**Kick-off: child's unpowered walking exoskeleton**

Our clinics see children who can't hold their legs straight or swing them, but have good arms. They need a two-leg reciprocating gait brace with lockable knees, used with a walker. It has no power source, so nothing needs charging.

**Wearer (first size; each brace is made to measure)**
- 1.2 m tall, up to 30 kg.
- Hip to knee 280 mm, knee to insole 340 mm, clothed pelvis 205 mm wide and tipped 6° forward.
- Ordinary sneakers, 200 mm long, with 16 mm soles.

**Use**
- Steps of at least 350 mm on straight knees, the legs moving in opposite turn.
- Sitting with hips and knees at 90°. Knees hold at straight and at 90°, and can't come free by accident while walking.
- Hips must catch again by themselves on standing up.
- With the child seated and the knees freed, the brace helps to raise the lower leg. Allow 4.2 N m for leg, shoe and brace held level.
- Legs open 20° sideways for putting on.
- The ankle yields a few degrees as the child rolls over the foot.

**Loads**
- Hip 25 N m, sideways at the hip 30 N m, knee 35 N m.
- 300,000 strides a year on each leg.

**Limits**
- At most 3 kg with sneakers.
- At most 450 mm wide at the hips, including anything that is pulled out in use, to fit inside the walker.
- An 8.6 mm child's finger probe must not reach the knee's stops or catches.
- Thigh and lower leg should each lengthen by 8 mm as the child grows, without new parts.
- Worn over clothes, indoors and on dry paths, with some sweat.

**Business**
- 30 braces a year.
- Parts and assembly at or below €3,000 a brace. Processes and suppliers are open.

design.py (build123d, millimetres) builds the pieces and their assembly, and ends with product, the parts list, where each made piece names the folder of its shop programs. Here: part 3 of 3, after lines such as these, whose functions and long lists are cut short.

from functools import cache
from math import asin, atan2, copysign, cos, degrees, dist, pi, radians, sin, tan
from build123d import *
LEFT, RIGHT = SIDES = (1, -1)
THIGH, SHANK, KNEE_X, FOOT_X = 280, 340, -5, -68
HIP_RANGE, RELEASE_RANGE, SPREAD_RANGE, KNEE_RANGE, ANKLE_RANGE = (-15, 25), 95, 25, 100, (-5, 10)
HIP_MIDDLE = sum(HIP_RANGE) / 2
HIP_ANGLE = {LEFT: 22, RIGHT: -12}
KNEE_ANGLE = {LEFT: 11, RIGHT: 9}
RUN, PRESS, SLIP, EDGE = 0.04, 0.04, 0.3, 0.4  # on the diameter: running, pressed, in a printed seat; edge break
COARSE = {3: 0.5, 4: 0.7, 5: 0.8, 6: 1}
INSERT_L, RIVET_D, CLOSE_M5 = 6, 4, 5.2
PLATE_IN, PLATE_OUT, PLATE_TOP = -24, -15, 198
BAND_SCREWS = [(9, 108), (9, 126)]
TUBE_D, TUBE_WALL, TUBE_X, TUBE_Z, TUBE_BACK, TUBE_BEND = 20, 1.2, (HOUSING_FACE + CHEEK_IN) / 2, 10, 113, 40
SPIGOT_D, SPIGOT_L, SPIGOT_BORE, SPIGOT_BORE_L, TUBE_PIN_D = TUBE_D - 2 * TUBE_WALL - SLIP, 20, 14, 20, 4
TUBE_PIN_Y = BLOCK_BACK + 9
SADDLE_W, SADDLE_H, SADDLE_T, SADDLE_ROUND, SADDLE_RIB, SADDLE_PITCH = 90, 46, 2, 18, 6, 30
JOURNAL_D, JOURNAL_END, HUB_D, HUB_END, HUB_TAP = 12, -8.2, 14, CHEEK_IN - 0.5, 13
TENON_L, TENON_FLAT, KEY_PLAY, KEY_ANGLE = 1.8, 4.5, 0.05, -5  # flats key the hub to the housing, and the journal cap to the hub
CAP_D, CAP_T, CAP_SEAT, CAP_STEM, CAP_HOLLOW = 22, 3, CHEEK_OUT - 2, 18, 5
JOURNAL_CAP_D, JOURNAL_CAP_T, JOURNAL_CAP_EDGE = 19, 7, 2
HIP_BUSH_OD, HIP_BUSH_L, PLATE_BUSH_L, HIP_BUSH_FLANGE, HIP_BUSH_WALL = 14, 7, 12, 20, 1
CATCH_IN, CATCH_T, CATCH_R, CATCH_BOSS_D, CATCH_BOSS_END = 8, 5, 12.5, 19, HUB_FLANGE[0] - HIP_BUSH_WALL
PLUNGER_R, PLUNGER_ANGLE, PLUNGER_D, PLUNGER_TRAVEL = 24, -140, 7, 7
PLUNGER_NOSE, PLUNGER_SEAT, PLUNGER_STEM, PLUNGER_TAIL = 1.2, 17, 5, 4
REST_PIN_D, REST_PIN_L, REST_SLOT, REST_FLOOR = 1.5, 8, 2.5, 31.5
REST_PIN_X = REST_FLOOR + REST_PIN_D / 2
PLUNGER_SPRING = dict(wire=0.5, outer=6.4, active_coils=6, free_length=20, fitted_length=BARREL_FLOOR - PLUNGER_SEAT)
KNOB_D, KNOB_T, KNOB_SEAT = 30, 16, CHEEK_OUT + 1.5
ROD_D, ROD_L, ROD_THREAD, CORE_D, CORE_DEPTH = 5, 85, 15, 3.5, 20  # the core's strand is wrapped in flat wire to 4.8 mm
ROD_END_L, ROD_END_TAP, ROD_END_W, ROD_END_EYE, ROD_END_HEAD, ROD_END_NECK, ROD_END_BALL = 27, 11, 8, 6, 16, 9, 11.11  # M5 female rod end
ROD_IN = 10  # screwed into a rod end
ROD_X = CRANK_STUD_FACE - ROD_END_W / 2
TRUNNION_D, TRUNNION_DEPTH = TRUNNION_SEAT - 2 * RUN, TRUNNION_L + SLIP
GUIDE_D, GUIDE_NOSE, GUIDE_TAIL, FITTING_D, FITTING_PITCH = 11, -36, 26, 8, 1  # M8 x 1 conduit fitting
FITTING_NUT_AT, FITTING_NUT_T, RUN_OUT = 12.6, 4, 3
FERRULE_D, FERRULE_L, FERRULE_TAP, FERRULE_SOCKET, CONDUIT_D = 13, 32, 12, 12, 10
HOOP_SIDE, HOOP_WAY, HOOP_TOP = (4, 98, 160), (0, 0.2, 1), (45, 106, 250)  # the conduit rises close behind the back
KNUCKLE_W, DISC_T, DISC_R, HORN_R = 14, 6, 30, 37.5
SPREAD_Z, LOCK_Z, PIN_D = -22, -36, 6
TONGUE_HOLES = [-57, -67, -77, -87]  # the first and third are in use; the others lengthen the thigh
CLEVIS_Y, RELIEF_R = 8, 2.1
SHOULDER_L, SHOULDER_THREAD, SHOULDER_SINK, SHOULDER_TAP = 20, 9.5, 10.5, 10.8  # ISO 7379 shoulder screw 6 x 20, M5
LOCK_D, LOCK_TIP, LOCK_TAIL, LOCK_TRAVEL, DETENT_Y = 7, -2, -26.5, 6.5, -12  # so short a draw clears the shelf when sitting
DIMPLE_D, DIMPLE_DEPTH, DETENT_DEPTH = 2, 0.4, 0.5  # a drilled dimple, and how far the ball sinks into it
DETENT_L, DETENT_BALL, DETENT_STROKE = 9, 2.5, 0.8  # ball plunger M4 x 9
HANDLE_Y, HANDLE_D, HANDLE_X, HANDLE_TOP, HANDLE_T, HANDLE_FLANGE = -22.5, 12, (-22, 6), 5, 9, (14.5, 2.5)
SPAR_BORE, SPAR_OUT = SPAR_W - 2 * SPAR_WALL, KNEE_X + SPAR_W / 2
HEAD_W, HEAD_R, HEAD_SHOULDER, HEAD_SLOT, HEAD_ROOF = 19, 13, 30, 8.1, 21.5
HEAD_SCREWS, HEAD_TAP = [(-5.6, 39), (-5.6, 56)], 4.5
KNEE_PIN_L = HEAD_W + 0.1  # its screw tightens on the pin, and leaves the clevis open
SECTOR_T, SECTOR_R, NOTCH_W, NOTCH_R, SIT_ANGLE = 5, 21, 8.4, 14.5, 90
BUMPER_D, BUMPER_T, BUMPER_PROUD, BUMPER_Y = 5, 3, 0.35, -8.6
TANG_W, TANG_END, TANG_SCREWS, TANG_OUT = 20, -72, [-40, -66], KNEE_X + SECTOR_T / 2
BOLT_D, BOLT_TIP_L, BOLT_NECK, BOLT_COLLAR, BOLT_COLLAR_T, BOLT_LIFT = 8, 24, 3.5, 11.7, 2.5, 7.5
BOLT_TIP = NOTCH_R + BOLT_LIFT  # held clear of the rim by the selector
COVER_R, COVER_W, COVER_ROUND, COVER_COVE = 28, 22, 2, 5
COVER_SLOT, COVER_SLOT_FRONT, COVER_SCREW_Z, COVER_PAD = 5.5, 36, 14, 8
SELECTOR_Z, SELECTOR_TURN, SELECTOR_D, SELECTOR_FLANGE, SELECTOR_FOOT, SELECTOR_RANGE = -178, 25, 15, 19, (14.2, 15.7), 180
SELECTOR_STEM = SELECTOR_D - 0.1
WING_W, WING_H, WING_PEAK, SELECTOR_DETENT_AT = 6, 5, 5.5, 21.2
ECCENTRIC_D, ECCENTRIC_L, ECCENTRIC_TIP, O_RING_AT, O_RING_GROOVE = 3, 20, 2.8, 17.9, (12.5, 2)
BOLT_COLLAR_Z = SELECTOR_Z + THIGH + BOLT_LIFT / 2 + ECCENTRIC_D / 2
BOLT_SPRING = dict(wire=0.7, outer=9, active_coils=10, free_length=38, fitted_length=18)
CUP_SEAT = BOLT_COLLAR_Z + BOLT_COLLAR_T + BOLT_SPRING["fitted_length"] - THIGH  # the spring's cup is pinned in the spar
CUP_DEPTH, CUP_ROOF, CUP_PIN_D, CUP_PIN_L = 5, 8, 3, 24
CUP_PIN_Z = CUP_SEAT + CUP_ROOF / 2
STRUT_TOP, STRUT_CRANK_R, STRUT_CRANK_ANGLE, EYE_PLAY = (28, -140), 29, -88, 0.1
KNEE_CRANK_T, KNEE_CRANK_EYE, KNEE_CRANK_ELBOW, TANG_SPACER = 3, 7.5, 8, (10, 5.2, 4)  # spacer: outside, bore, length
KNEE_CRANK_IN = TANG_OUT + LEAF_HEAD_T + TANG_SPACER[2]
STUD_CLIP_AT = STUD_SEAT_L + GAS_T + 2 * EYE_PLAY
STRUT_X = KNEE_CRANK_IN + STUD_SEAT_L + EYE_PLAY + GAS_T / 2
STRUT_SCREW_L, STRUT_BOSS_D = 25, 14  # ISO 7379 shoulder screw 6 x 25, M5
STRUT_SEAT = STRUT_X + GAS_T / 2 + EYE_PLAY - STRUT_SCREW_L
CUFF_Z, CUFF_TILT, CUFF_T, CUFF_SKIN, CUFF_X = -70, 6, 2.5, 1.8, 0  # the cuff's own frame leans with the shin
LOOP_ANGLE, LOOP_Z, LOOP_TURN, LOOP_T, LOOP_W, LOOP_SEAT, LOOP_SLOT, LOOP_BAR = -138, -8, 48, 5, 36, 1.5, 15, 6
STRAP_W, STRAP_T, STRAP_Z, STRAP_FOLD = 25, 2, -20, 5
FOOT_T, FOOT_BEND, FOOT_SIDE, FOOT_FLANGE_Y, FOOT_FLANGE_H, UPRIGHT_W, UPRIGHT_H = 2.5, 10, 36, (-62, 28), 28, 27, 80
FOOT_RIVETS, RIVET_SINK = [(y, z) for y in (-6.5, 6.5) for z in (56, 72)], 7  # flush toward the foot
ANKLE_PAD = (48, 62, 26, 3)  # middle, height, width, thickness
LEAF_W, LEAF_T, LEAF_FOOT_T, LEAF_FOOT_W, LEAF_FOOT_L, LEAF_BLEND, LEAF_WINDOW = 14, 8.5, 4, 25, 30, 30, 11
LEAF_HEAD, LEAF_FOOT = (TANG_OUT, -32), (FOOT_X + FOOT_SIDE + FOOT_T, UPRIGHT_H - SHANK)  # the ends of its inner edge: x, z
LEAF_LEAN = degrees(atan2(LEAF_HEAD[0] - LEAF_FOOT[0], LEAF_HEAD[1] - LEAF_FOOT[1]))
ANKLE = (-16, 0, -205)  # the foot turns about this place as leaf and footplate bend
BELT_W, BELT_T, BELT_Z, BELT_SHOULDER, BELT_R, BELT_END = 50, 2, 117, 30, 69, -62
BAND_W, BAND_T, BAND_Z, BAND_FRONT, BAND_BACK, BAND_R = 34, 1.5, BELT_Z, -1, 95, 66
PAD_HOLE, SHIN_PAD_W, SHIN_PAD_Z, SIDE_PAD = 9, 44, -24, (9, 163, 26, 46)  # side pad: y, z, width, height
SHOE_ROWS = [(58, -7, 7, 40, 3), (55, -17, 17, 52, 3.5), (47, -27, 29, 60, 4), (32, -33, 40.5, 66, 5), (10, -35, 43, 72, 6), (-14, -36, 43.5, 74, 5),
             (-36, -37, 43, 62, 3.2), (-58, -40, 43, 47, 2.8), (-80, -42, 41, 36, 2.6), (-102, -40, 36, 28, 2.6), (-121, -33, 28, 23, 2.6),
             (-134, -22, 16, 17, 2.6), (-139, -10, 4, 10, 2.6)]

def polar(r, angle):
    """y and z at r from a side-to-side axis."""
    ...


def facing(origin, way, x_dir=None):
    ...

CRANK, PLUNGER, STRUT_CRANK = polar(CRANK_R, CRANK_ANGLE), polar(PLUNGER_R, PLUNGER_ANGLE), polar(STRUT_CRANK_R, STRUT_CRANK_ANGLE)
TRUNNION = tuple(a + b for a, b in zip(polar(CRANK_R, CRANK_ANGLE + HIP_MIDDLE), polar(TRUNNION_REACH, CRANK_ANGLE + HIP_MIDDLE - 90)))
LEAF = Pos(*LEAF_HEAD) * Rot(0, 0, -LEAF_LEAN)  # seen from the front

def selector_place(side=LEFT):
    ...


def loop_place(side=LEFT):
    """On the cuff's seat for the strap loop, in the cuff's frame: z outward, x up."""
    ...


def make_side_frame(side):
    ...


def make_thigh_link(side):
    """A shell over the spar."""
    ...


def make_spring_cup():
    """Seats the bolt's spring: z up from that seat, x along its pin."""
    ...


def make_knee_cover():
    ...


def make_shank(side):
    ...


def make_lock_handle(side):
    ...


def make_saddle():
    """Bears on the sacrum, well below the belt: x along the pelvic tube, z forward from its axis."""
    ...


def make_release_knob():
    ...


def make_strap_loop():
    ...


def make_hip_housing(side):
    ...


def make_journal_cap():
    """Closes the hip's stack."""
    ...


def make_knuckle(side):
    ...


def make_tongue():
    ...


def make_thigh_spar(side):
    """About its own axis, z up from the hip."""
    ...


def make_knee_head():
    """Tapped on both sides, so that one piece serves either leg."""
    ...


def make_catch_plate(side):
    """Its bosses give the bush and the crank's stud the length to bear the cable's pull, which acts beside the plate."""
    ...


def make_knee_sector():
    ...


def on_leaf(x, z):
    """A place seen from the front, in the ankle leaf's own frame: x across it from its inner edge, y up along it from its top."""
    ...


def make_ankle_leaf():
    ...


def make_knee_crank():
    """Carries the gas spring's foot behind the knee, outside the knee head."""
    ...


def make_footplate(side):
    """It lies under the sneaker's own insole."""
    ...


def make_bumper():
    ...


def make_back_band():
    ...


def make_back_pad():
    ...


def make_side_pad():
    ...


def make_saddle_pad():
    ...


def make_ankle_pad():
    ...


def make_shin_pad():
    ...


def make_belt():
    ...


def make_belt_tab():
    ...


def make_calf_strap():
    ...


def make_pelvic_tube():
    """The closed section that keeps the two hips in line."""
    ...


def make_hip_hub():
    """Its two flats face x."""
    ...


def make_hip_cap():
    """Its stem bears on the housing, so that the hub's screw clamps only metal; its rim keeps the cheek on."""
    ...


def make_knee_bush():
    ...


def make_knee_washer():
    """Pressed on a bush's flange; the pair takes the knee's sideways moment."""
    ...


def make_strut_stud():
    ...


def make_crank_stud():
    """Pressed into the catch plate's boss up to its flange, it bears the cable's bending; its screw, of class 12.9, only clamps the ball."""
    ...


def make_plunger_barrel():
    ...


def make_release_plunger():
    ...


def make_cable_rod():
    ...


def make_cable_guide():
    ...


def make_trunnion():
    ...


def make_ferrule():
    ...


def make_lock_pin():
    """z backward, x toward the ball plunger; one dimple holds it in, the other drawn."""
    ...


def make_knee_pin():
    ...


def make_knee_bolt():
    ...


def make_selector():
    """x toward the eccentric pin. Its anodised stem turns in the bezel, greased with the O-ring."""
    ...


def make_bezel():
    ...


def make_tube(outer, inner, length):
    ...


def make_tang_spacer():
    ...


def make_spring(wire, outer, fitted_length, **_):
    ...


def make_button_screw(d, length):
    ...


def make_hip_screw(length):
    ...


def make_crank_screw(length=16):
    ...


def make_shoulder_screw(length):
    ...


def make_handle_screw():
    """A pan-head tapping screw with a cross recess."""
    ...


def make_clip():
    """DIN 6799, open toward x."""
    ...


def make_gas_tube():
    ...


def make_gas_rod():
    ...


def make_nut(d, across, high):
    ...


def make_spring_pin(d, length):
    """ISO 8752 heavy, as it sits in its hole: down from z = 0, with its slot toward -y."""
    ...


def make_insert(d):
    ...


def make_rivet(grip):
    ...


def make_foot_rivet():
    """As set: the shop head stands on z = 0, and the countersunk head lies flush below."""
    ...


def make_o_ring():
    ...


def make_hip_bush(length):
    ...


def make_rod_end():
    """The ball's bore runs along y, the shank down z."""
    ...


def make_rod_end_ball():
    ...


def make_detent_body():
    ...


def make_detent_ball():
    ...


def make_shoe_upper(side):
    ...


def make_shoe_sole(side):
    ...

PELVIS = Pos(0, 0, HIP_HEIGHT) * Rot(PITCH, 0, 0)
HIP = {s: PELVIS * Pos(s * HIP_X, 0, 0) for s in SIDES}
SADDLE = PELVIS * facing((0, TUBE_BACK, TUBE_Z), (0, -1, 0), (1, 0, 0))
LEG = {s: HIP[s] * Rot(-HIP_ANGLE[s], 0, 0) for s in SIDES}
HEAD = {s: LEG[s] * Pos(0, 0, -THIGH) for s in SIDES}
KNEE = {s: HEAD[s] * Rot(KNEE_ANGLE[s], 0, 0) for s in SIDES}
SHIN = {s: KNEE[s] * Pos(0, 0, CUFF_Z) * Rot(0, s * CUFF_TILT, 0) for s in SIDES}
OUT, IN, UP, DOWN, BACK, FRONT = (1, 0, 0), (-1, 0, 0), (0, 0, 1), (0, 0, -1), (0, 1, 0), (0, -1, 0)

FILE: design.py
def spot(frame, side, x, y, z):
    return (frame[side] * Pos(side * x, y, z)).position


def heading(frame, side, way):
    return spot(frame, side, *way) - frame[side].position


def on(frame, side, at, way=UP, x_dir=None):
    """The place of a round piece whose z points a given way; the right side is the left's mirror image."""
    return facing(spot(frame, side, *at), heading(frame, side, way), heading(frame, side, x_dir or (BACK if way[0] else OUT)))


def flat(frame, side, x):
    """The place of a piece that lies flat, square to the hip or knee axis."""
    return frame[side] * Location(Plane.YZ.offset(side * x))


def upright(frame, side):
    """The place of a piece that is drawn from the front: x outward, y up."""
    return frame[side] * facing((0, 0, 0), (0, -side, 0), (side, 0, 0))


def aimed(frame, side, start, end):
    """z from one point toward another, x outward."""
    return facing(start, end - start, heading(frame, side, OUT))

CRANK_PIN = {s: spot(LEG, s, ROD_X, *CRANK) for s in SIDES}
SWIVEL_PIN = {s: spot(HIP, s, ROD_X, *TRUNNION) for s in SIDES}
ROD = {s: aimed(HIP, s, CRANK_PIN[s], SWIVEL_PIN[s]) for s in SIDES}
SWIVEL = {s: ROD[s] * Pos(0, 0, (SWIVEL_PIN[s] - CRANK_PIN[s]).length) for s in SIDES}
STRUT_FOOT = {s: spot(KNEE, s, STRUT_X, *STRUT_CRANK) for s in SIDES}
STRUT_PIN = {s: spot(LEG, s, STRUT_X, *STRUT_TOP) for s in SIDES}
STRUT = {s: aimed(LEG, s, STRUT_FOOT[s], STRUT_PIN[s]) for s in SIDES}
STRUT_HEAD = {s: aimed(LEG, s, STRUT_PIN[s], STRUT_FOOT[s]) for s in SIDES}
SELECTOR = {s: LEG[s] * selector_place(s) for s in SIDES}
LOOP = {s: SHIN[s] * loop_place(s) for s in SIDES}


if __name__ == "__main__":
    def pair(piece, frame, at=(0, 0, 0), way=UP, x_dir=None):
        return [on(frame, s, at, way, x_dir) * piece for s in SIDES]

    def pairs(piece, frame, places, way):
        return [on(frame, s, at, way) * piece for s in SIDES for at in places]

    m3_short, m3_long, m4_short, m5_short, m5_long = (make_button_screw(*size) for size in ((3, 5), (3, 6), (4, 8), (5, 10), (5, 20)))
    m4_insert, m5_insert, jam_nut = make_insert(4), make_insert(5), make_nut(5, 8, 2.5)
    bumper, bush, eccentric = make_bumper(), make_hip_bush(HIP_BUSH_L), make_spring_pin(ECCENTRIC_D, ECCENTRIC_L)
    knee_head, knee_sector, knee_crank = make_knee_head(), make_knee_sector(), make_knee_crank()
    knee_bush, washer, detent, detent_ball = make_knee_bush(), make_knee_washer(), make_detent_body(), make_detent_ball()
    strap_loop, calf_strap, shin_pad, loop_rivet = make_strap_loop(), make_calf_strap(), make_shin_pad(), make_rivet(CUFF_T + LOOP_SEAT + LOOP_T)
    sunk, ferrule_at, key_way = BUMPER_T - BUMPER_PROUD, FITTING_NUT_AT + FITTING_NUT_T, (0, *polar(1, KEY_ANGLE))
    detent_at, selector_detent_at = (DETENT_DEPTH - DETENT_STROKE - d / 2 for d in (LOCK_D - RUN, SELECTOR_STEM))

    assembly = Compound(children=[
        PELVIS * Pos(0, 0, TUBE_Z) * make_pelvic_tube(),  # Pelvic tube-1
        flat(HIP, LEFT, 0) * make_hip_housing(LEFT),  # Left hip housing-1
        flat(HIP, RIGHT, 0) * make_hip_housing(RIGHT),  # Right hip housing-1
        *pair(make_spring_pin(TUBE_PIN_D, TUBE_D), HIP, (TUBE_X + TUBE_D / 2, TUBE_PIN_Y, TUBE_Z), OUT),  # Tube pin
        SADDLE * make_saddle(),  # Saddle-1
        SADDLE * Pos(0, 0, TUBE_D / 2 + SADDLE_T) * make_saddle_pad(),  # Saddle pad-1
        PELVIS * Pos(0, 0, BAND_Z) * make_back_band(),  # Back band-1
        HIP[LEFT] * make_side_frame(LEFT),  # Left side frame-1
        HIP[RIGHT] * make_side_frame(RIGHT),  # Right side frame-1
        *pairs(m4_short, HIP, [(PLATE_IN - BAND_T, *at) for at in BAND_SCREWS], IN),  # Band screw
        *pair(bumper, HEAD, (KNEE_X, BUMPER_Y, HEAD_ROOF + sunk), DOWN),  # Bumper
        PELVIS * Pos(0, 0, BAND_Z) * make_back_pad(),  # Back pad-1
        *pair(make_side_pad(), HIP, (PLATE_IN, *SIDE_PAD[:2]), IN),  # Side pad
        PELVIS * Pos(0, 0, BELT_Z) * make_belt(),  # Belt-1
        PELVIS * Pos(0, 0, BELT_Z) * make_belt_tab(),  # Belt tab-1
        *pair(make_hip_hub(), HIP, way=OUT, x_dir=key_way),  # Hip hub
        *pair(make_hip_cap(), HIP, way=OUT),  # Hip cap
        *pair(make_hip_screw(20), HIP, (CAP_SEAT + CAP_T, 0, 0), OUT),  # Cap screw with thread lock
        *[on(HIP, s, (JOURNAL_END, 0, 0), IN, key_way) * Rot(0, 0, 90) * make_journal_cap() for s in SIDES],  # Journal cap
        *pair(make_hip_screw(16), HIP, (JOURNAL_END - JOURNAL_CAP_T, 0, 0), IN),  # Journal screw with thread lock
        flat(LEG, LEFT, 0) * make_catch_plate(LEFT),  # Left catch plate-1
        flat(LEG, RIGHT, 0) * make_catch_plate(RIGHT),  # Right catch plate-1
        *pair(make_hip_bush(PLATE_BUSH_L), LEG, (CATCH_BOSS_END, 0, 0), OUT),  # Plate bush
        *pair(make_plunger_barrel(), LEG, (0, *PLUNGER), OUT),  # Plunger barrel
        *pair(make_release_plunger(), LEG, (0, *PLUNGER), OUT),  # Release plunger
        *pair(make_spring(**PLUNGER_SPRING), LEG, (PLUNGER_SEAT, *PLUNGER), OUT),  # Plunger spring
        *pair(make_spring_pin(REST_PIN_D, REST_PIN_L), LEG, (REST_PIN_X, PLUNGER[0] + REST_PIN_L / 2, PLUNGER[1]), BACK),  # Rest pin
        *pair(make_release_knob(), LEG, (KNOB_SEAT, *PLUNGER), OUT),  # Release knob
        *pair(m4_insert, LEG, (KNOB_SEAT, *PLUNGER), IN),  # Knob insert
        *pair(make_crank_stud(), LEG, (0, *CRANK), OUT),  # Crank stud
        *pair(make_crank_screw(), LEG, (ROD_X - ROD_END_W / 2, *CRANK), IN),  # Crank screw with thread lock
        *pair(make_rod_end(), ROD, way=DOWN, x_dir=BACK),  # Rod end
        *pair(make_rod_end_ball(), LEG, (ROD_X, *CRANK), x_dir=BACK),  # Rod end ball
        *pair(jam_nut, ROD, (0, 0, ROD_END_L), UP, BACK),  # Jam nut
        *pair(make_cable_rod(), ROD, (0, 0, ROD_END_L - ROD_IN)),  # Cable rod
        *pair(make_trunnion(), SWIVEL, way=OUT, x_dir=UP),  # Trunnion
        *pair(make_cable_guide(), SWIVEL),  # Cable guide
        *pair(make_nut(FITTING_D, 13, FITTING_NUT_T), SWIVEL, (0, 0, FITTING_NUT_AT)),  # Fitting nut
        *pair(make_ferrule(), SWIVEL, (0, 0, ferrule_at)),  # Ferrule
        flat(LEG, LEFT, 0) * make_knuckle(LEFT),  # Left knuckle-1
        flat(LEG, RIGHT, 0) * make_knuckle(RIGHT),  # Right knuckle-1
        *[on(LEG, s, (way[0] * KNUCKLE_W / 2, 0, 0), way) * bush for s in SIDES for way in (OUT, IN)],  # Hip bush
        *[upright(LEG, s) * tongue for tongue in [make_tongue()] for s in SIDES],  # Tongue
        *pair(make_shoulder_screw(SHOULDER_L), LEG, (0, CLEVIS_Y, SPREAD_Z), FRONT),  # Spread screw with thread lock
        *pair(make_lock_pin(), LEG, (0, 0, LOCK_Z), BACK, IN),  # Lock pin
        LEG[LEFT] * make_lock_handle(LEFT),  # Left lock handle-1
        LEG[RIGHT] * make_lock_handle(RIGHT),  # Right lock handle-1
        *pair(make_handle_screw(), LEG, (HANDLE_X[1], HANDLE_Y, LOCK_Z), OUT),  # Handle screw
        *pair(detent, LEG, (detent_at, DETENT_Y, LOCK_Z), OUT),  # Ball plunger
        *pair(detent_ball, LEG, (detent_at, DETENT_Y, LOCK_Z), OUT),  # Ball plunger ball
        *[place * facing((selector_detent_at, 0, SELECTOR_DETENT_AT), OUT) * detent for place in SELECTOR.values()],  # Ball plunger
        *[place * facing((selector_detent_at, 0, SELECTOR_DETENT_AT), OUT) * detent_ball for place in SELECTOR.values()],  # Ball plunger ball
        LEG[LEFT] * make_thigh_link(LEFT),  # Left thigh link-1
        LEG[RIGHT] * make_thigh_link(RIGHT),  # Right thigh link-1
        LEG[LEFT] * Pos(KNEE_X, 0, 0) * make_thigh_spar(LEFT),  # Left thigh spar-1
        LEG[RIGHT] * Pos(-KNEE_X, 0, 0) * make_thigh_spar(RIGHT),  # Right thigh spar-1
        *pairs(m5_short, LEG, [(SPAR_OUT, 0, z) for z in TONGUE_HOLES[::2]], OUT),  # Fork screw with thread lock
        *pair(make_spring_cup(), LEG, (KNEE_X, 0, CUP_SEAT)),  # Spring cup
        *pair(make_spring_pin(CUP_PIN_D, CUP_PIN_L), LEG, (KNEE_X - CUP_PIN_L / 2, 0, CUP_PIN_Z), IN, UP),  # Cup pin
        *pair(make_knee_bolt(), HEAD, (KNEE_X, 0, 0)),  # Knee bolt
        *pair(make_spring(**BOLT_SPRING), HEAD, (KNEE_X, 0, BOLT_COLLAR_Z + BOLT_COLLAR_T)),  # Bolt spring
        *[place * bezel for bezel in [make_bezel()] for place in SELECTOR.values()],  # Bezel
        *[place * selector for selector in [make_selector()] for place in SELECTOR.values()],  # Selector
        *pair(make_o_ring(), SELECTOR, (0, 0, O_RING_AT)),  # Selector O-ring
        *[place * Pos(BOLT_LIFT / 2, 0, ECCENTRIC_TIP + ECCENTRIC_L) * Rot(0, 0, -90) * eccentric for place in SELECTOR.values()],  # Eccentric pin
        *[flat(HEAD, s, KNEE_X) * knee_head for s in SIDES],  # Knee head
        *pairs(m3_short, HEAD, [(SPAR_OUT, *at) for at in HEAD_SCREWS], OUT),  # Head screw
        *[flat(HEAD, s, KNEE_X) * cover for cover in [make_knee_cover()] for s in SIDES],  # Knee cover
        *[on(HEAD, s, (KNEE_X + way[0] * COVER_W / 2, 0, COVER_SCREW_Z), way) * m3_long for s in SIDES for way in (OUT, IN)],  # Cover screw
        *pair(make_knee_pin(), HEAD, (KNEE_X - HEAD_W / 2, 0, 0), OUT),  # Knee pin
        *pair(make_tube(12, 4.3, 1), HEAD, (KNEE_X - HEAD_W / 2 + KNEE_PIN_L, 0, 0), OUT),  # Knee pin washer
        *pair(m4_short, HEAD, (KNEE_X - HEAD_W / 2 + KNEE_PIN_L + 1, 0, 0), OUT),  # Knee screw with thread lock
        *[flat(KNEE, s, KNEE_X) * knee_sector for s in SIDES],  # Knee sector
        *[on(KNEE, s, (KNEE_X + way[0] * SECTOR_T / 2, 0, 0), way) * knee_bush for s in SIDES for way in (OUT, IN)],  # Knee bush
        *[on(KNEE, s, (KNEE_X + way[0] * SECTOR_T / 2, 0, 0), way) * washer for s in SIDES for way in (OUT, IN)],  # Thrust washer
        KNEE[LEFT] * make_shank(LEFT),  # Left shank-1
        KNEE[RIGHT] * make_shank(RIGHT),  # Right shank-1
        *[upright(KNEE, s) * LEAF * leaf for leaf in [make_ankle_leaf()] for s in SIDES],  # Ankle leaf
        *pairs(make_tang_spacer(), KNEE, [(KNEE_CRANK_IN, 0, z) for z in TANG_SCREWS], IN),  # Tang spacer
        *[flat(KNEE, s, KNEE_CRANK_IN + KNEE_CRANK_T / 2) * knee_crank for s in SIDES],  # Knee crank
        *pairs(m5_long, KNEE, [(KNEE_CRANK_IN + KNEE_CRANK_T, 0, z) for z in TANG_SCREWS], OUT),  # Tang screw
        *pair(make_strut_stud(), KNEE, (KNEE_CRANK_IN, *STRUT_CRANK), OUT),  # Strut stud
        *pair(make_clip(), KNEE, (KNEE_CRANK_IN + STUD_CLIP_AT, *STRUT_CRANK), OUT),  # Stud clip
        *[place * tube for tube in [make_gas_tube()] for place in STRUT_HEAD.values()],  # Gas spring tube
        *[place * rod for rod in [make_gas_rod()] for place in STRUT.values()],  # Gas spring rod
        *pair(m5_insert, LEG, (STRUT_SEAT - INSERT_L, *STRUT_TOP), IN),  # Lug insert
        *pair(make_shoulder_screw(STRUT_SCREW_L), LEG, (STRUT_SEAT, *STRUT_TOP), OUT),  # Strut screw with thread lock
        KNEE[LEFT] * Pos(FOOT_X, 0, -SHANK) * make_footplate(LEFT),  # Left footplate-1
        KNEE[RIGHT] * Pos(-FOOT_X, 0, -SHANK) * make_footplate(RIGHT),  # Right footplate-1
        *pairs(make_foot_rivet(), KNEE, [(LEAF_FOOT[0] + LEAF_FOOT_T, y, z - SHANK) for y, z in FOOT_RIVETS], OUT),  # Foot rivet
        *pair(make_ankle_pad(), KNEE, (FOOT_X + FOOT_SIDE, 0, ANKLE_PAD[0] - SHANK), IN),  # Ankle pad
        *[SHIN[s] * Pos(0, 0, SHIN_PAD_Z) * Rot(0, 90 - 90 * s, 0) * shin_pad for s in SIDES],  # Shin pad
        *[SHIN[s] * Pos(0, 0, STRAP_Z) * Rot(0, 90 - 90 * s, 0) * calf_strap for s in SIDES],  # Calf strap
        *[LOOP[s] * Rot(0, 0, s * LOOP_TURN) * strap_loop for s in SIDES],  # Strap loop
        *[LOOP[s] * Pos(0, 0, LOOP_T) * loop_rivet for s in SIDES],  # Loop rivet
        KNEE[LEFT] * Pos(FOOT_X, 0, -SHANK) * make_shoe_upper(LEFT),  # Left sneaker upper-1
        KNEE[LEFT] * Pos(FOOT_X, 0, -SHANK) * make_shoe_sole(LEFT),  # Left sneaker sole-1
        KNEE[RIGHT] * Pos(-FOOT_X, 0, -SHANK) * make_shoe_upper(RIGHT),  # Right sneaker upper-1
        KNEE[RIGHT] * Pos(-FOOT_X, 0, -SHANK) * make_shoe_sole(RIGHT),  # Right sneaker sole-1
    ])


    def xyz(vector):
        return [round(v, 3) for v in vector]

    def made(material, finish, *names, **more):
        return {name: {"folder": name.lower().replace(" ", "_"), "material": material, "finish": finish, **more} for name in names}

    def bought(what, material, finish, grams, **more):
        return {"bought": what, "material": material, "finish": finish, "grams": grams, **more}

    def handed(*names):
        return [f"{hand} {name}" for hand in ("Left", "Right") for name in names]

    def thread(male, d, start, end, pitch=None, axis=UP):
        return {"male": male, "d": d, "pitch": pitch or COARSE[d], "from": [start * a for a in axis], "to": [end * a for a in axis]}

    def leg(s):
        """One side's bodies, joints and order of assembly."""
        side, n = {LEFT: ("left", 1), RIGHT: ("right", 2)}[s]

        def one(*names):
            return [f"{side.capitalize()} {name}-1" if name.islower() else f"{name}-{n}" for name in names]

        def several(name, count):
            return [f"{name}-{count * (n - 1) + k + 1}" for k in range(count)]

        def second(*names):
            return [f"{name}-{n + 2}" for name in names]

        def at(frame, *place):
            return xyz(spot(frame, s, *place))

        def way(frame, direction, length=1):
            return xyz(heading(frame, s, direction) * length)

        def joint(name, kind, parent, child, frame, place, axis, travel=None, **more):
            return {"name": f"{side} {name}", "type": kind, "on": parent if parent == "pelvis" else f"{side} {parent}", "moves": f"{side} {child}",
                    "at": at(frame, *place), "axis": way(frame, axis), **({"range": list(travel)} if travel else {}), **more}

        def stop(name, value, between):
            return {"joint": f"{side} {name}", "at": value, "between": between}

        def spring(name, frame, place, axis, length, start, end):
            return {"copy": one(name)[0], "from": [f"{side} {start}", at(frame, *place)],
                    "to": [f"{side} {end}", at(frame, *(Vector(place) + Vector(axis) * length))]}

        def put(copies, frame, direction, travel):
            return {"put": copies, "from": way(frame, direction), "travel": travel}

        def each(names, frame, direction, travel):
            return [put([name], frame, direction, travel) for name in names]

        def group(name, first, steps, *way_in):
            return [{"group": f"{side} {name}", "steps": [{"put": first}, *steps]}, put([f"@{side} {name}"], *way_in)]

        forward, backward = (-s, 0, 0), (s, 0, 0)  # hinge axes that swing a hanging link that way
        stride = [a - HIP_ANGLE[s] for a in HIP_RANGE]
        bend = [-KNEE_ANGLE[s], KNEE_RANGE - KNEE_ANGLE[s]]
        knee_bumper, selector_detent = one("Bumper"), second("Ball plunger", "Ball plunger ball")
        latched = {f"{side} hip release": 0, f"{side} spread": 0}
        shoe, fork_screws = one("sneaker upper", "sneaker sole"), several("Fork screw with thread lock", 2)
        head_screws, cover_screws = several("Head screw", 2), several("Cover screw", 2)
        knee_bushes, thrust_washers, foot_rivets = several("Knee bush", 2), several("Thrust washer", 2), several("Foot rivet", 4)
        bolt_top = BOLT_COLLAR_Z + BOLT_COLLAR_T
        bodies = {
            "rocker": one("catch plate", "Plate bush", "Plunger barrel", "Plunger spring", "Crank stud", "Crank screw with thread lock", "Rod end ball"),
            "plunger": one("Release plunger", "Rest pin", "Release knob", "Knob insert"),
            "swivel": one("Trunnion", "Cable guide", "Fitting nut", "Ferrule"),
            "cable rod": one("Cable rod", "Rod end", "Jam nut"),
            "knuckle": one("knuckle", "Spread screw with thread lock", "Ball plunger") + several("Hip bush", 2),
            "detent": one("Ball plunger ball"),
            "lock": one("Lock pin", "lock handle", "Handle screw"),
            "thigh": [*one("Tongue", "thigh link", "thigh spar", "Spring cup", "Cup pin", "Bolt spring", "Bezel", "Knee head", "Knee cover", "Knee pin",
                           "Knee pin washer", "Knee screw with thread lock", "Lug insert", "Strut screw with thread lock"),
                      *fork_screws, *head_screws, *cover_screws, *knee_bumper, selector_detent[0]],
            "selector": one("Selector", "Selector O-ring", "Eccentric pin"),
            "selector detent": selector_detent[1:],
            "bolt": one("Knee bolt"),
            "shank": [*one("shank", "Knee sector", "Knee crank", "Strut stud", "Stud clip", "Shin pad", "Calf strap", "Loop rivet", "Ankle leaf",
                           "footplate", "Ankle pad"),
                      *knee_bushes, *thrust_washers, *several("Tang screw", 2), *several("Tang spacer", 2), *foot_rivets, *shoe],
            "strut rod": one("Gas spring rod"),
            "strut tube": one("Gas spring tube"),
            "strap loop": one("Strap loop")}
        # The thigh link is pinned to its spar, and bedded on it in elastic polyurethane, which lets the nylon grow.
        joins = [
            (["Pelvic tube-1"], "hip housing", "glue"), (one("Hip hub", "Tube pin"), "hip housing", "press"), (one("Side pad"), "side frame", "glue"),
            (one("Plate bush", "Plunger barrel", "Crank stud"), "catch plate", "press"), (one("Knob insert"), "Release knob", "press"),
            (one("Rest pin"), "Release plunger", "press"), (several("Hip bush", 2), "knuckle", "press"),
            (one("Lug insert"), "thigh link", "press"), (one("Eccentric pin"), "Selector", "press"),
            (one("thigh link", "Knee head"), "thigh spar", "glue"), (one("Cup pin"), "thigh spar", "press"),
            (knee_bumper, "Knee head", "glue"), (knee_bushes, "Knee sector", "press"), (one("Strut stud"), "Knee crank", "press"),
            (one("Knee sector", "footplate"), "Ankle leaf", "glue"), (one("Ankle pad"), "footplate", "glue"), (foot_rivets, "Ankle leaf", "stake"),
            (one("Knee sector", "Shin pad"), "shank", "glue"), (one("Calf strap"), "shank", "sew")]

        # Order of assembly: the small groups, then the leg, then the whole side
        rocker = group("rocker", one("catch plate"), [
            put(one("Plate bush"), LEG, OUT, 15), *each(one("Crank stud", "Plunger barrel", "Plunger spring", "Release plunger"), LEG, IN, 50),
            put(one("Rest pin"), LEG, BACK, 12)], LEG, IN, 80)
        knob = group("knob", one("Release knob"), [put(one("Knob insert"), LEG, IN, 10)], LEG, OUT, 10)
        lock = group("lock", one("lock handle"), [put(one("Lock pin"), LEG, BACK, 30), put(one("Handle screw"), LEG, OUT, 20)], LEG, FRONT, 25)
        knuckle = group("knuckle", one("knuckle"), [
            *[put([bush], LEG, direction, 10) for bush, direction in zip(several("Hip bush", 2), (OUT, IN))],
            put(one("Tongue"), LEG, DOWN, 35), put(one("Spread screw with thread lock"), LEG, FRONT, 40), *lock,
            put(one("Ball plunger", "Ball plunger ball"), LEG, IN, 25)], LEG, IN, 50)
        knee_selector = group("selector", one("Selector"), [
            put(one("Eccentric pin"), SELECTOR, DOWN, 10), *each(one("Selector O-ring", "Bezel"), SELECTOR, UP, 25)], SELECTOR, UP, 30)
        head = group("knee head", one("Knee head"), [put(knee_bumper, LEG, DOWN, 40)], LEG, DOWN, 70)
        knee_plate = group("sector", one("Knee sector"), [
            *[put([copy], KNEE, direction, 5) for copies in (knee_bushes, thrust_washers) for copy, direction in zip(copies, (OUT, IN))],
            {**put(one("Knee cover"), KNEE, DOWN, 110), "turn": {"at": at(KNEE, 0, 0, 0), "axis": [1, 0, 0], "angle": KNEE_ANGLE[s]}}], HEAD, DOWN, 50)
        ankle = group("ankle", one("Ankle leaf"), [
            put(one("footplate"), KNEE, IN, 20), put(foot_rivets, KNEE, IN, 15), put(one("Ankle pad"), KNEE, IN, 10)],
            KNEE, (-sin(radians(LEAF_LEAN)), 0, -cos(radians(LEAF_LEAN))), 230)
        shank = group("shank", one("shank"), [
            *ankle, *each(one("Strap loop", "Loop rivet"), LOOP, UP, 15),
            {"put": one("Shin pad"), "path": [way(SHIN, BACK, 2), way(SHIN, UP, 130)]}, {"put": one("Calf strap"), "in_place": "threaded"}],
            KNEE, DOWN, 70)
        crank = group("knee crank", one("Knee crank"), [put(one("Strut stud"), KNEE, IN, 15)], KNEE, OUT, 15)
        # The gas spring is put on in a clamp, pushed in a little
        whole_leg = group("leg", one("thigh link"), [
            put(one("Lug insert"), LEG, IN, 15), put(one("thigh spar"), LEG, DOWN, 210), put(one("Spring cup"), LEG, UP, 130),
            put(one("Cup pin"), LEG, IN, 35), *each(one("Bolt spring", "Knee bolt"), LEG, DOWN, 130), *knee_selector,
            put(selector_detent, LEG, DOWN, 70), *head, put(head_screws, LEG, OUT, 20),
            *knee_plate, put(one("Knee pin"), LEG, IN, 25), *each(one("Knee pin washer", "Knee screw with thread lock"), LEG, OUT, 15),
            *[put([screw], LEG, direction, 15) for screw, direction in zip(cover_screws, (OUT, IN))],
            *shank, put(several("Tang spacer", 2), KNEE, OUT, 12), *crank, put(several("Tang screw", 2), KNEE, OUT, 25),
            put(one("Gas spring tube", "Gas spring rod"), LEG, OUT, 25), put(one("Strut screw with thread lock"), LEG, OUT, 40),
            put(one("Stud clip"), KNEE, FRONT, 12)], LEG, DOWN, 70)
        whole_side = group("side", one("hip housing"), [
            put(one("Hip hub"), HIP, IN, 70), put(one("side frame"), HIP, UP, 180), *each(one("Hip cap", "Cap screw with thread lock"), HIP, OUT, 25),
            put(one("Trunnion"), HIP, OUT, 60), put(one("Cable guide"), ROD, DOWN, 130), put(one("Fitting nut"), ROD, UP, 30),
            *rocker, *knob, *knuckle,
            *each(one("Journal cap", "Journal screw with thread lock"), LEG, IN, 40), put(one("Rod end", "Rod end ball"), LEG, IN, 40),
            *each(one("Crank screw with thread lock", "Jam nut"), LEG, IN, 50), put(one("Cable rod"), ROD, UP, 110), put(one("Ferrule"), ROD, UP, 20),
            *whole_leg, put(fork_screws, LEG, OUT, 30), put(one("Side pad"), HIP, IN, 10)], HIP, FRONT, 60)

        return {
            "bodies": {f"{side} {name}": copies for name, copies in bodies.items()},
            "joins": [[copy, *one(host), how] for copies, host, how in joins for copy in copies]
            + [[*copies, "press"] for copies in zip(thrust_washers, knee_bushes)],
            # The wearer is the load that moves hip and knee. The knee's range is that with its bolt lifted.
            "joints": [
                joint("hip", "hinge", "pelvis", "rocker", HIP, (0, 0, 0), forward, stride, holds_by="load"),
                joint("cable swivel", "hinge", "pelvis", "swivel", HIP, (ROD_X, *TRUNNION), forward),
                joint("cable travel", "slide", "swivel", "cable rod", ROD, (0, 0, 0), UP),
                joint("plunger", "slide", "rocker", "plunger", LEG, (0, *PLUNGER), OUT, (0, PLUNGER_TRAVEL + SLIP)),
                joint("hip release", "hinge", "rocker", "knuckle", HIP, (0, 0, 0), forward, (0, RELEASE_RANGE),
                      holds_by=one("Release plunger", "knuckle"),
                      after={f"{side} plunger": PLUNGER_TRAVEL, "right hip": HIP_MIDDLE - HIP_ANGLE[RIGHT]}),
                joint("spread lock", "slide", "knuckle", "lock", LEG, (0, 0, LOCK_Z), FRONT, (0, LOCK_TRAVEL),
                      holds_by=one("Ball plunger ball", "Lock pin")),
                joint("detent", "slide", "knuckle", "detent", LEG, (0, DETENT_Y, LOCK_Z), IN, (0, DETENT_STROKE)),
                joint("spread", "hinge", "knuckle", "thigh", LEG, (0, 0, SPREAD_Z), (0, -s, 0), (0, SPREAD_RANGE),
                      holds_by=one("Lock pin", "Tongue"), after={f"{side} spread lock": LOCK_TRAVEL}),
                joint("knee", "hinge", "thigh", "shank", HEAD, (KNEE_X, 0, 0), backward, bend, holds_by="load", after={"right hip": 0, **latched}),
                joint("selector", "hinge", "thigh", "selector", SELECTOR, (0, 0, 0), (0, 0, -s), (0, SELECTOR_RANGE),
                      holds_by=selector_detent[1:] + one("Selector"), after={f"{side} knee": bend[0], "right hip": 0, **latched}),
                joint("selector detent", "slide", "thigh", "selector detent", SELECTOR, (0, 0, SELECTOR_DETENT_AT), (-s, 0, 0), (0, DETENT_STROKE)),
                joint("knee bolt", "slide", "thigh", "bolt", HEAD, (KNEE_X, 0, BOLT_TIP), DOWN, (0, BOLT_LIFT)),
                joint("strut pivot", "hinge", "shank", "strut rod", STRUT, (0, 0, 0), backward),
                joint("strut travel", "slide", "strut rod", "strut tube", STRUT, (0, 0, 0), UP),
                joint("loop swivel", "hinge", "shank", "strap loop", LOOP, (0, 0, 0), UP, holds_by=one("Loop rivet", "Strap loop"))],
            "stops": [
                *[stop("hip", a, one("catch plate", "hip housing")) for a in stride],
                stop("plunger", PLUNGER_TRAVEL + SLIP, one("Release plunger", "Plunger barrel")), stop("plunger", 0, one("Rest pin", "Plunger barrel")),
                *[stop("hip release", a, one("knuckle", "Crank stud")) for a in (0, RELEASE_RANGE)],
                stop("spread lock", 0, one("lock handle", "knuckle")), stop("spread lock", LOCK_TRAVEL, one("lock handle", "Ball plunger")),
                *[stop("spread", a, one("Tongue", "knuckle")) for a in (0, SPREAD_RANGE)],
                *[stop("selector", a, one("Eccentric pin", "thigh link")) for a in (0, SELECTOR_RANGE)],
                *[stop("knee", a, one("Knee sector", "Knee head")) for a in bend]],
            "loops": [{"between": [f"{side} cable rod", f"{side} rocker"], "at": xyz(CRANK_PIN[s]), "axis": [1, 0, 0]},
                      {"between": [f"{side} strut tube", f"{side} thigh"], "at": xyz(STRUT_PIN[s]), "axis": [1, 0, 0]}],
            "followers": [{"joint": f"{side} knee bolt", "between": one("Knee bolt", "Eccentric pin"), "toward": 1},
                          {"joint": f"{side} detent", "between": one("Ball plunger ball", "Lock pin"), "toward": -1},
                          {"joint": f"{side} selector detent", "between": selector_detent[1:] + one("Selector"), "toward": -1}],
            "limbs": [{"name": f"{side} ankle", "of": one("Ankle leaf")[0], "at": at(KNEE, *ANKLE), "axis": [-1, 0, 0], "range": list(ANKLE_RANGE),
                       "box": [[-LEAF_W, -SHANK, -LEAF_FOOT_W], [2 * LEAF_W, round(on_leaf(*ANKLE[::2])[1], 3), LEAF_FOOT_W]],
                       "with": one("footplate", "Ankle pad") + foot_rivets + shoe}],
            "bends": [knee_bumper + one("Knee sector")],
            "springs": [spring("Plunger spring", LEG, (PLUNGER_SEAT, *PLUNGER), OUT, PLUNGER_SPRING["fitted_length"], "plunger", "rocker"),
                        spring("Bolt spring", HEAD, (KNEE_X, 0, bolt_top), UP, BOLT_SPRING["fitted_length"], "bolt", "thigh")],
            "order": [*whole_side, put(one("Tube pin"), HIP, OUT, 25)],
            "band": put(several("Band screw", 2), HIP, IN, 15),
            "shoe": {**put(shoe, KNEE, FRONT, 220), "turn": {"at": at(KNEE, FOOT_X, SHOE_ROWS[-2][0], -SHANK), "axis": [-1, 0, 0], "angle": 22}}}

    legs = [leg(s) for s in SIDES]
    anodised, blackened, cloth = "black anodised", "blackened steel", "#141416 fabric"
    rod_end_unit = "female rod end M5, right-hand, bore 5, 5.3 kN"
    gas_unit = "gas spring with eyes 6/15, stroke 40, length 145, 200 N, oil-damped over the whole stroke"
    detent_unit = "ball plunger M4 x 9, slot, steel, 4 to 9 N"
    ferrule_end = {s: [xyz(spot(SWIVEL, s, 0, 0, ferrule_at + z)) for z in (FERRULE_L - FERRULE_SOCKET, FERRULE_L)] for s in SIDES}
    core_end = {s: xyz(spot(ROD, s, 0, 0, ROD_END_L - ROD_IN + ROD_L - CORE_DEPTH)) for s in SIDES}
    hoop = [*[["left swivel", at, xyz(heading(SWIVEL, LEFT, UP))] for at in ferrule_end[LEFT]],
            ["pelvis", xyz(spot(HIP, LEFT, *HOOP_SIDE)), xyz(heading(HIP, LEFT, HOOP_WAY))],
            *[["pelvis", xyz((PELVIS * Pos(s * HOOP_TOP[0], *HOOP_TOP[1:])).position), [-1, 0, 0]] for s in SIDES],
            ["pelvis", xyz(spot(HIP, RIGHT, *HOOP_SIDE)), xyz(-heading(HIP, RIGHT, HOOP_WAY))],
            *[["right swivel", at, xyz(heading(SWIVEL, RIGHT, DOWN))] for at in ferrule_end[RIGHT][::-1]]]

    def walk(hip, seconds=0.8):
        """A moment of the stride on locked knees, by the right hip's angle; the trailing foot's leaf is bent forward."""
        lead = (hip - HIP_RANGE[0]) / (HIP_RANGE[1] - HIP_RANGE[0])
        ankles = [ANKLE_RANGE[0] + share * (ANKLE_RANGE[1] - ANKLE_RANGE[0]) for share in (lead, 1 - lead)]
        return {"move": {"right hip": hip - HIP_ANGLE[RIGHT], "left ankle": ankles[0], "right ankle": ankles[1], **both(0)["move"]},
                "seconds": seconds}

    def both(seconds, **moves):
        """The same moves on both sides; a knee's angle counts from straight. The hips stay latched unless they are named."""
        moves = {"hip_release": 0, "spread": 0, **moves}
        return {"move": {f"{side} {name.replace('_', ' ')}": value - KNEE_ANGLE[s] * (name == "knee")
                         for s, side in zip(SIDES, ("left", "right")) for name, value in moves.items()}, "seconds": seconds}

    product = {
        "name": "Child's unpowered walking exoskeleton",
        "yearly": 30,
        # Every screw, the ball plungers and the knobs are set with thread lock. 42CrMo4 that isn't hardened here is bought quenched and tempered.
        # The footplate's sheet is bent soft and hardened to T6 afterwards.
        "pieces": {
            **made("PA12", "#232325 plastic", *handed("side frame", "lock handle", "thigh link", "shank"), "Saddle", "Release knob", "Strap loop",
                   "Knee cover", "Spring cup"),
            **made("aluminium 7075-T6", anodised, *handed("hip housing", "catch plate", "knuckle", "footplate"), "Hip cap", "Journal cap",
                   "Plunger barrel", "Tongue", "Knee head", "Knee crank", "Tang spacer", "Selector"),
            **made("aluminium 7075-T6", "#232325 paint", "Ankle leaf"),
            **made("aluminium 7075-T6", anodised, "Trunnion",
                   threads=[thread(False, FITTING_D, RUN_OUT - TRUNNION_D / 2, TRUNNION_D / 2, FITTING_PITCH, OUT)]),
            **made("aluminium 7075-T6", anodised, "Cable guide", threads=[thread(True, FITTING_D, GUIDE_TAIL, 2 - TRUNNION_D / 2, FITTING_PITCH)]),
            **made("aluminium 6061-T6", anodised, "Ferrule", threads=[thread(False, FITTING_D, 0, FERRULE_TAP, FITTING_PITCH)]),
            **made("aluminium 6061-T6", anodised, "Pelvic tube", *handed("thigh spar")),
            **made("aluminium 6061-T6", "aluminium", "Bezel"),
            **made("alloy steel 42CrMo4", blackened, "Hip hub", "Crank stud", "Knee sector", "Strut stud"),
            **made("case-hardening steel 16MnCr5", blackened, "Knee pin"),
            **made("stainless steel 303", "stainless steel", "Cable rod"),
            **made("stainless steel 420", "stainless steel", "Release plunger", "Lock pin", "Knee bolt"),
            **made("spring steel", "steel", "Plunger spring", "Bolt spring"),
            **made("phosphor bronze", "bronze", "Knee bush"),
            **made("acetal (POM)", "black plastic", "Thrust washer"),
            **made("ABS", "black plastic", "Back band"),
            **made("fabric", cloth, "Belt", "Calf strap"),
            **made("leather", "#1c1c1e leather", "Belt tab"),
            **made("foam", "black foam", "Back pad", "Side pad", "Shin pad", "Ankle pad", "Saddle pad"),
            **made("rubber", "black rubber", "Bumper"),
            **{name: {"bought": size, "finish": blackened} for name, size in {
                "Band screw": "ISO7380 M4x8", "Fork screw with thread lock": "ISO7380 M5x10",
                "Cap screw with thread lock": "ISO10642 M6x20", "Journal screw with thread lock": "ISO10642 M6x16",
                "Crank screw with thread lock": "ISO4762 M5x16", "Loop rivet": "RIVET 4x9", "Stud clip": "DIN6799 5"}.items()},
            **{name: {"bought": size} for name, size in {
                "Head screw": "ISO7380 M3x5", "Cover screw": "ISO7380 M3x6", "Knee screw with thread lock": "ISO7380 M4x8",
                "Handle screw": "TAPPING 2.9x16", "Jam nut": "ISO4035 M5", "Fitting nut": "ISO4035 M8x1", "Knob insert": "INSERT M4x6",
                "Tang screw": "ISO7380 M5x20", "Lug insert": "INSERT M5x6", "Selector O-ring": "ORING 12x1.5"}.items()},
            "Foot rivet": bought("solid rivet ISO 1051 4 x 12, countersunk 90 deg, AlMg5", "aluminium", "aluminium", 0.45, set=True),
            "Knee pin washer": bought("large or penny washer ISO7093 M4, 12 x 1, zinc steel", "steel", "zinc steel", 0.8),
            "Eccentric pin": bought("slotted spring pin ISO 8752 3 x 20, heavy duty, 6.32 kN", "spring steel", "steel", 0.662),
            "Cup pin": bought("slotted spring pin ISO 8752 3 x 24, heavy duty, 6.32 kN", "spring steel", "steel", 0.796),
            "Rest pin": bought("slotted spring pin ISO 8752 1.5 x 8, heavy duty, 1.58 kN", "spring steel", "steel", 0.066),
            "Tube pin": bought("slotted spring pin ISO 8752 4 x 20, heavy duty, 11.24 kN", "spring steel", "steel", 1.172),
            "Hip bush": bought("flanged composite bush 12 x 14 x 7, flange 20", "steel", "tin", 3.35),
            "Plate bush": bought("flanged composite bush 12 x 14 x 12, flange 20", "steel", "tin", 4.88),
            "Gas spring tube": bought(gas_unit, "mild steel S235", "black paint", 45),
            "Gas spring rod": bought(gas_unit, "steel C35", blackened, 23),
            "Rod end": bought(rod_end_unit, "steel", blackened, 12.2, threads=[thread(False, ROD_D, -ROD_END_L, ROD_END_TAP - ROD_END_L)]),
            "Rod end ball": bought(rod_end_unit, "steel", "steel", 3.8),
            **{f"{name} screw with thread lock": bought(f"shoulder screw 6 x {length}, M5, ISO 7379, 12.9", "steel", blackened, grams,
                                                        threads=[thread(True, 5, -2.4, -SHOULDER_THREAD)])
               for name, length, grams in (("Spread", SHOULDER_L, 8), ("Strut", STRUT_SCREW_L, 9.3))},
            "Ball plunger": bought(detent_unit, "steel", blackened, 0.67, threads=[thread(True, 4, -DETENT_L, 0)]),
            "Ball plunger ball": bought(detent_unit, "steel", "steel", 0.064),
            **{f"{hand} sneaker {part}": bought(f"child's sneaker, 19 cm, {hand.lower()}", *stuff) for hand in ("Left", "Right")
               for part, stuff in (("upper", ("fabric", cloth, 55)), ("sole", ("foam", "#f0eeee foam", 95)))}},
        "bodies": {"pelvis": ["Pelvic tube-1"], **legs[0]["bodies"], **legs[1]["bodies"]},
        "joins": legs[0]["joins"] + legs[1]["joins"]
        + [["Saddle-1", "Pelvic tube-1", "glue"], ["Saddle pad-1", "Saddle-1", "glue"], ["Back pad-1", "Back band-1", "glue"],
           ["Belt tab-1", "Belt-1", "sew"], ["Belt-1", "Left side frame-1", "sew"]],
        **{key: legs[0][key] + legs[1][key] for key in ("joints", "stops", "loops", "followers", "limbs", "bends", "springs")},
        "couples": [{"follows": "left hip", "drive": "right hip", "ratio": -1, "cable": True}],
        "drives": [],  # the wearer moves every axis
        # No supply and no electrics: one push-pull cable joins the hips. Only a hand on its selector frees a knee.
        # The cable has an armoured core in a PTFE liner, and is ordered for 1600 N in push and pull; only its strand is drawn
        "cables": [{"d": CONDUIT_D, "finish": "black rubber", "through": hoop},
                   {"d": CORE_D, "finish": "stainless steel",
                    "through": [["left rocker", core_end[LEFT], hoop[0][2]], *hoop, ["right rocker", core_end[RIGHT], hoop[-1][2]]]}],
        "order": [{"put": ["Pelvic tube-1"]},
                  *[{"put": [copy], "from": xyz(heading(HIP, LEFT, FRONT)), "travel": 20} for copy in ("Saddle-1", "Saddle pad-1")],
                  *legs[0]["order"], *legs[1]["order"],
                  {"put": ["Back band-1"], "from": xyz(heading(HIP, LEFT, BACK)), "travel": 130}, legs[0]["band"], legs[1]["band"],
                  {"put": ["Back pad-1"], "in_place": "wound"}, {"put": ["Belt-1"], "in_place": "threaded"},
                  {"put": ["Belt tab-1"], "from": xyz(heading(HIP, LEFT, FRONT)), "travel": 20},
                  legs[0]["shoe"], legs[1]["shoe"]],
        "show": [both(0.4, knee=0), both(0.4, selector=SELECTOR_RANGE), *[walk(HIP_RANGE[1]), walk(HIP_RANGE[0])] * 2, walk(HIP_MIDDLE, 0.4),
                 both(0.3, plunger=PLUNGER_TRAVEL, ankle=0),
                 *[both(seconds, hip_release=SIT_ANGLE - HIP_MIDDLE, **move) for seconds, move in (
                     (0.8, {}), (0.3, {"plunger": KNUCKLE_W / 2 - PLUNGER_NOSE, "selector": 0}), (0.7, {"knee": SIT_ANGLE}),
                     (0.3, {"selector": SELECTOR_RANGE, "spread_lock": LOCK_TRAVEL}), (0.6, {"spread": SPREAD_RANGE}))]],
        "stands": False,  # it is worn
        "spec": {"grams": 2300,
                 "loads": [{"joint": f"right {name}", "newton_metres": torque} for name, torque in (("hip", 25), ("spread", 30), ("knee", 35))]}}
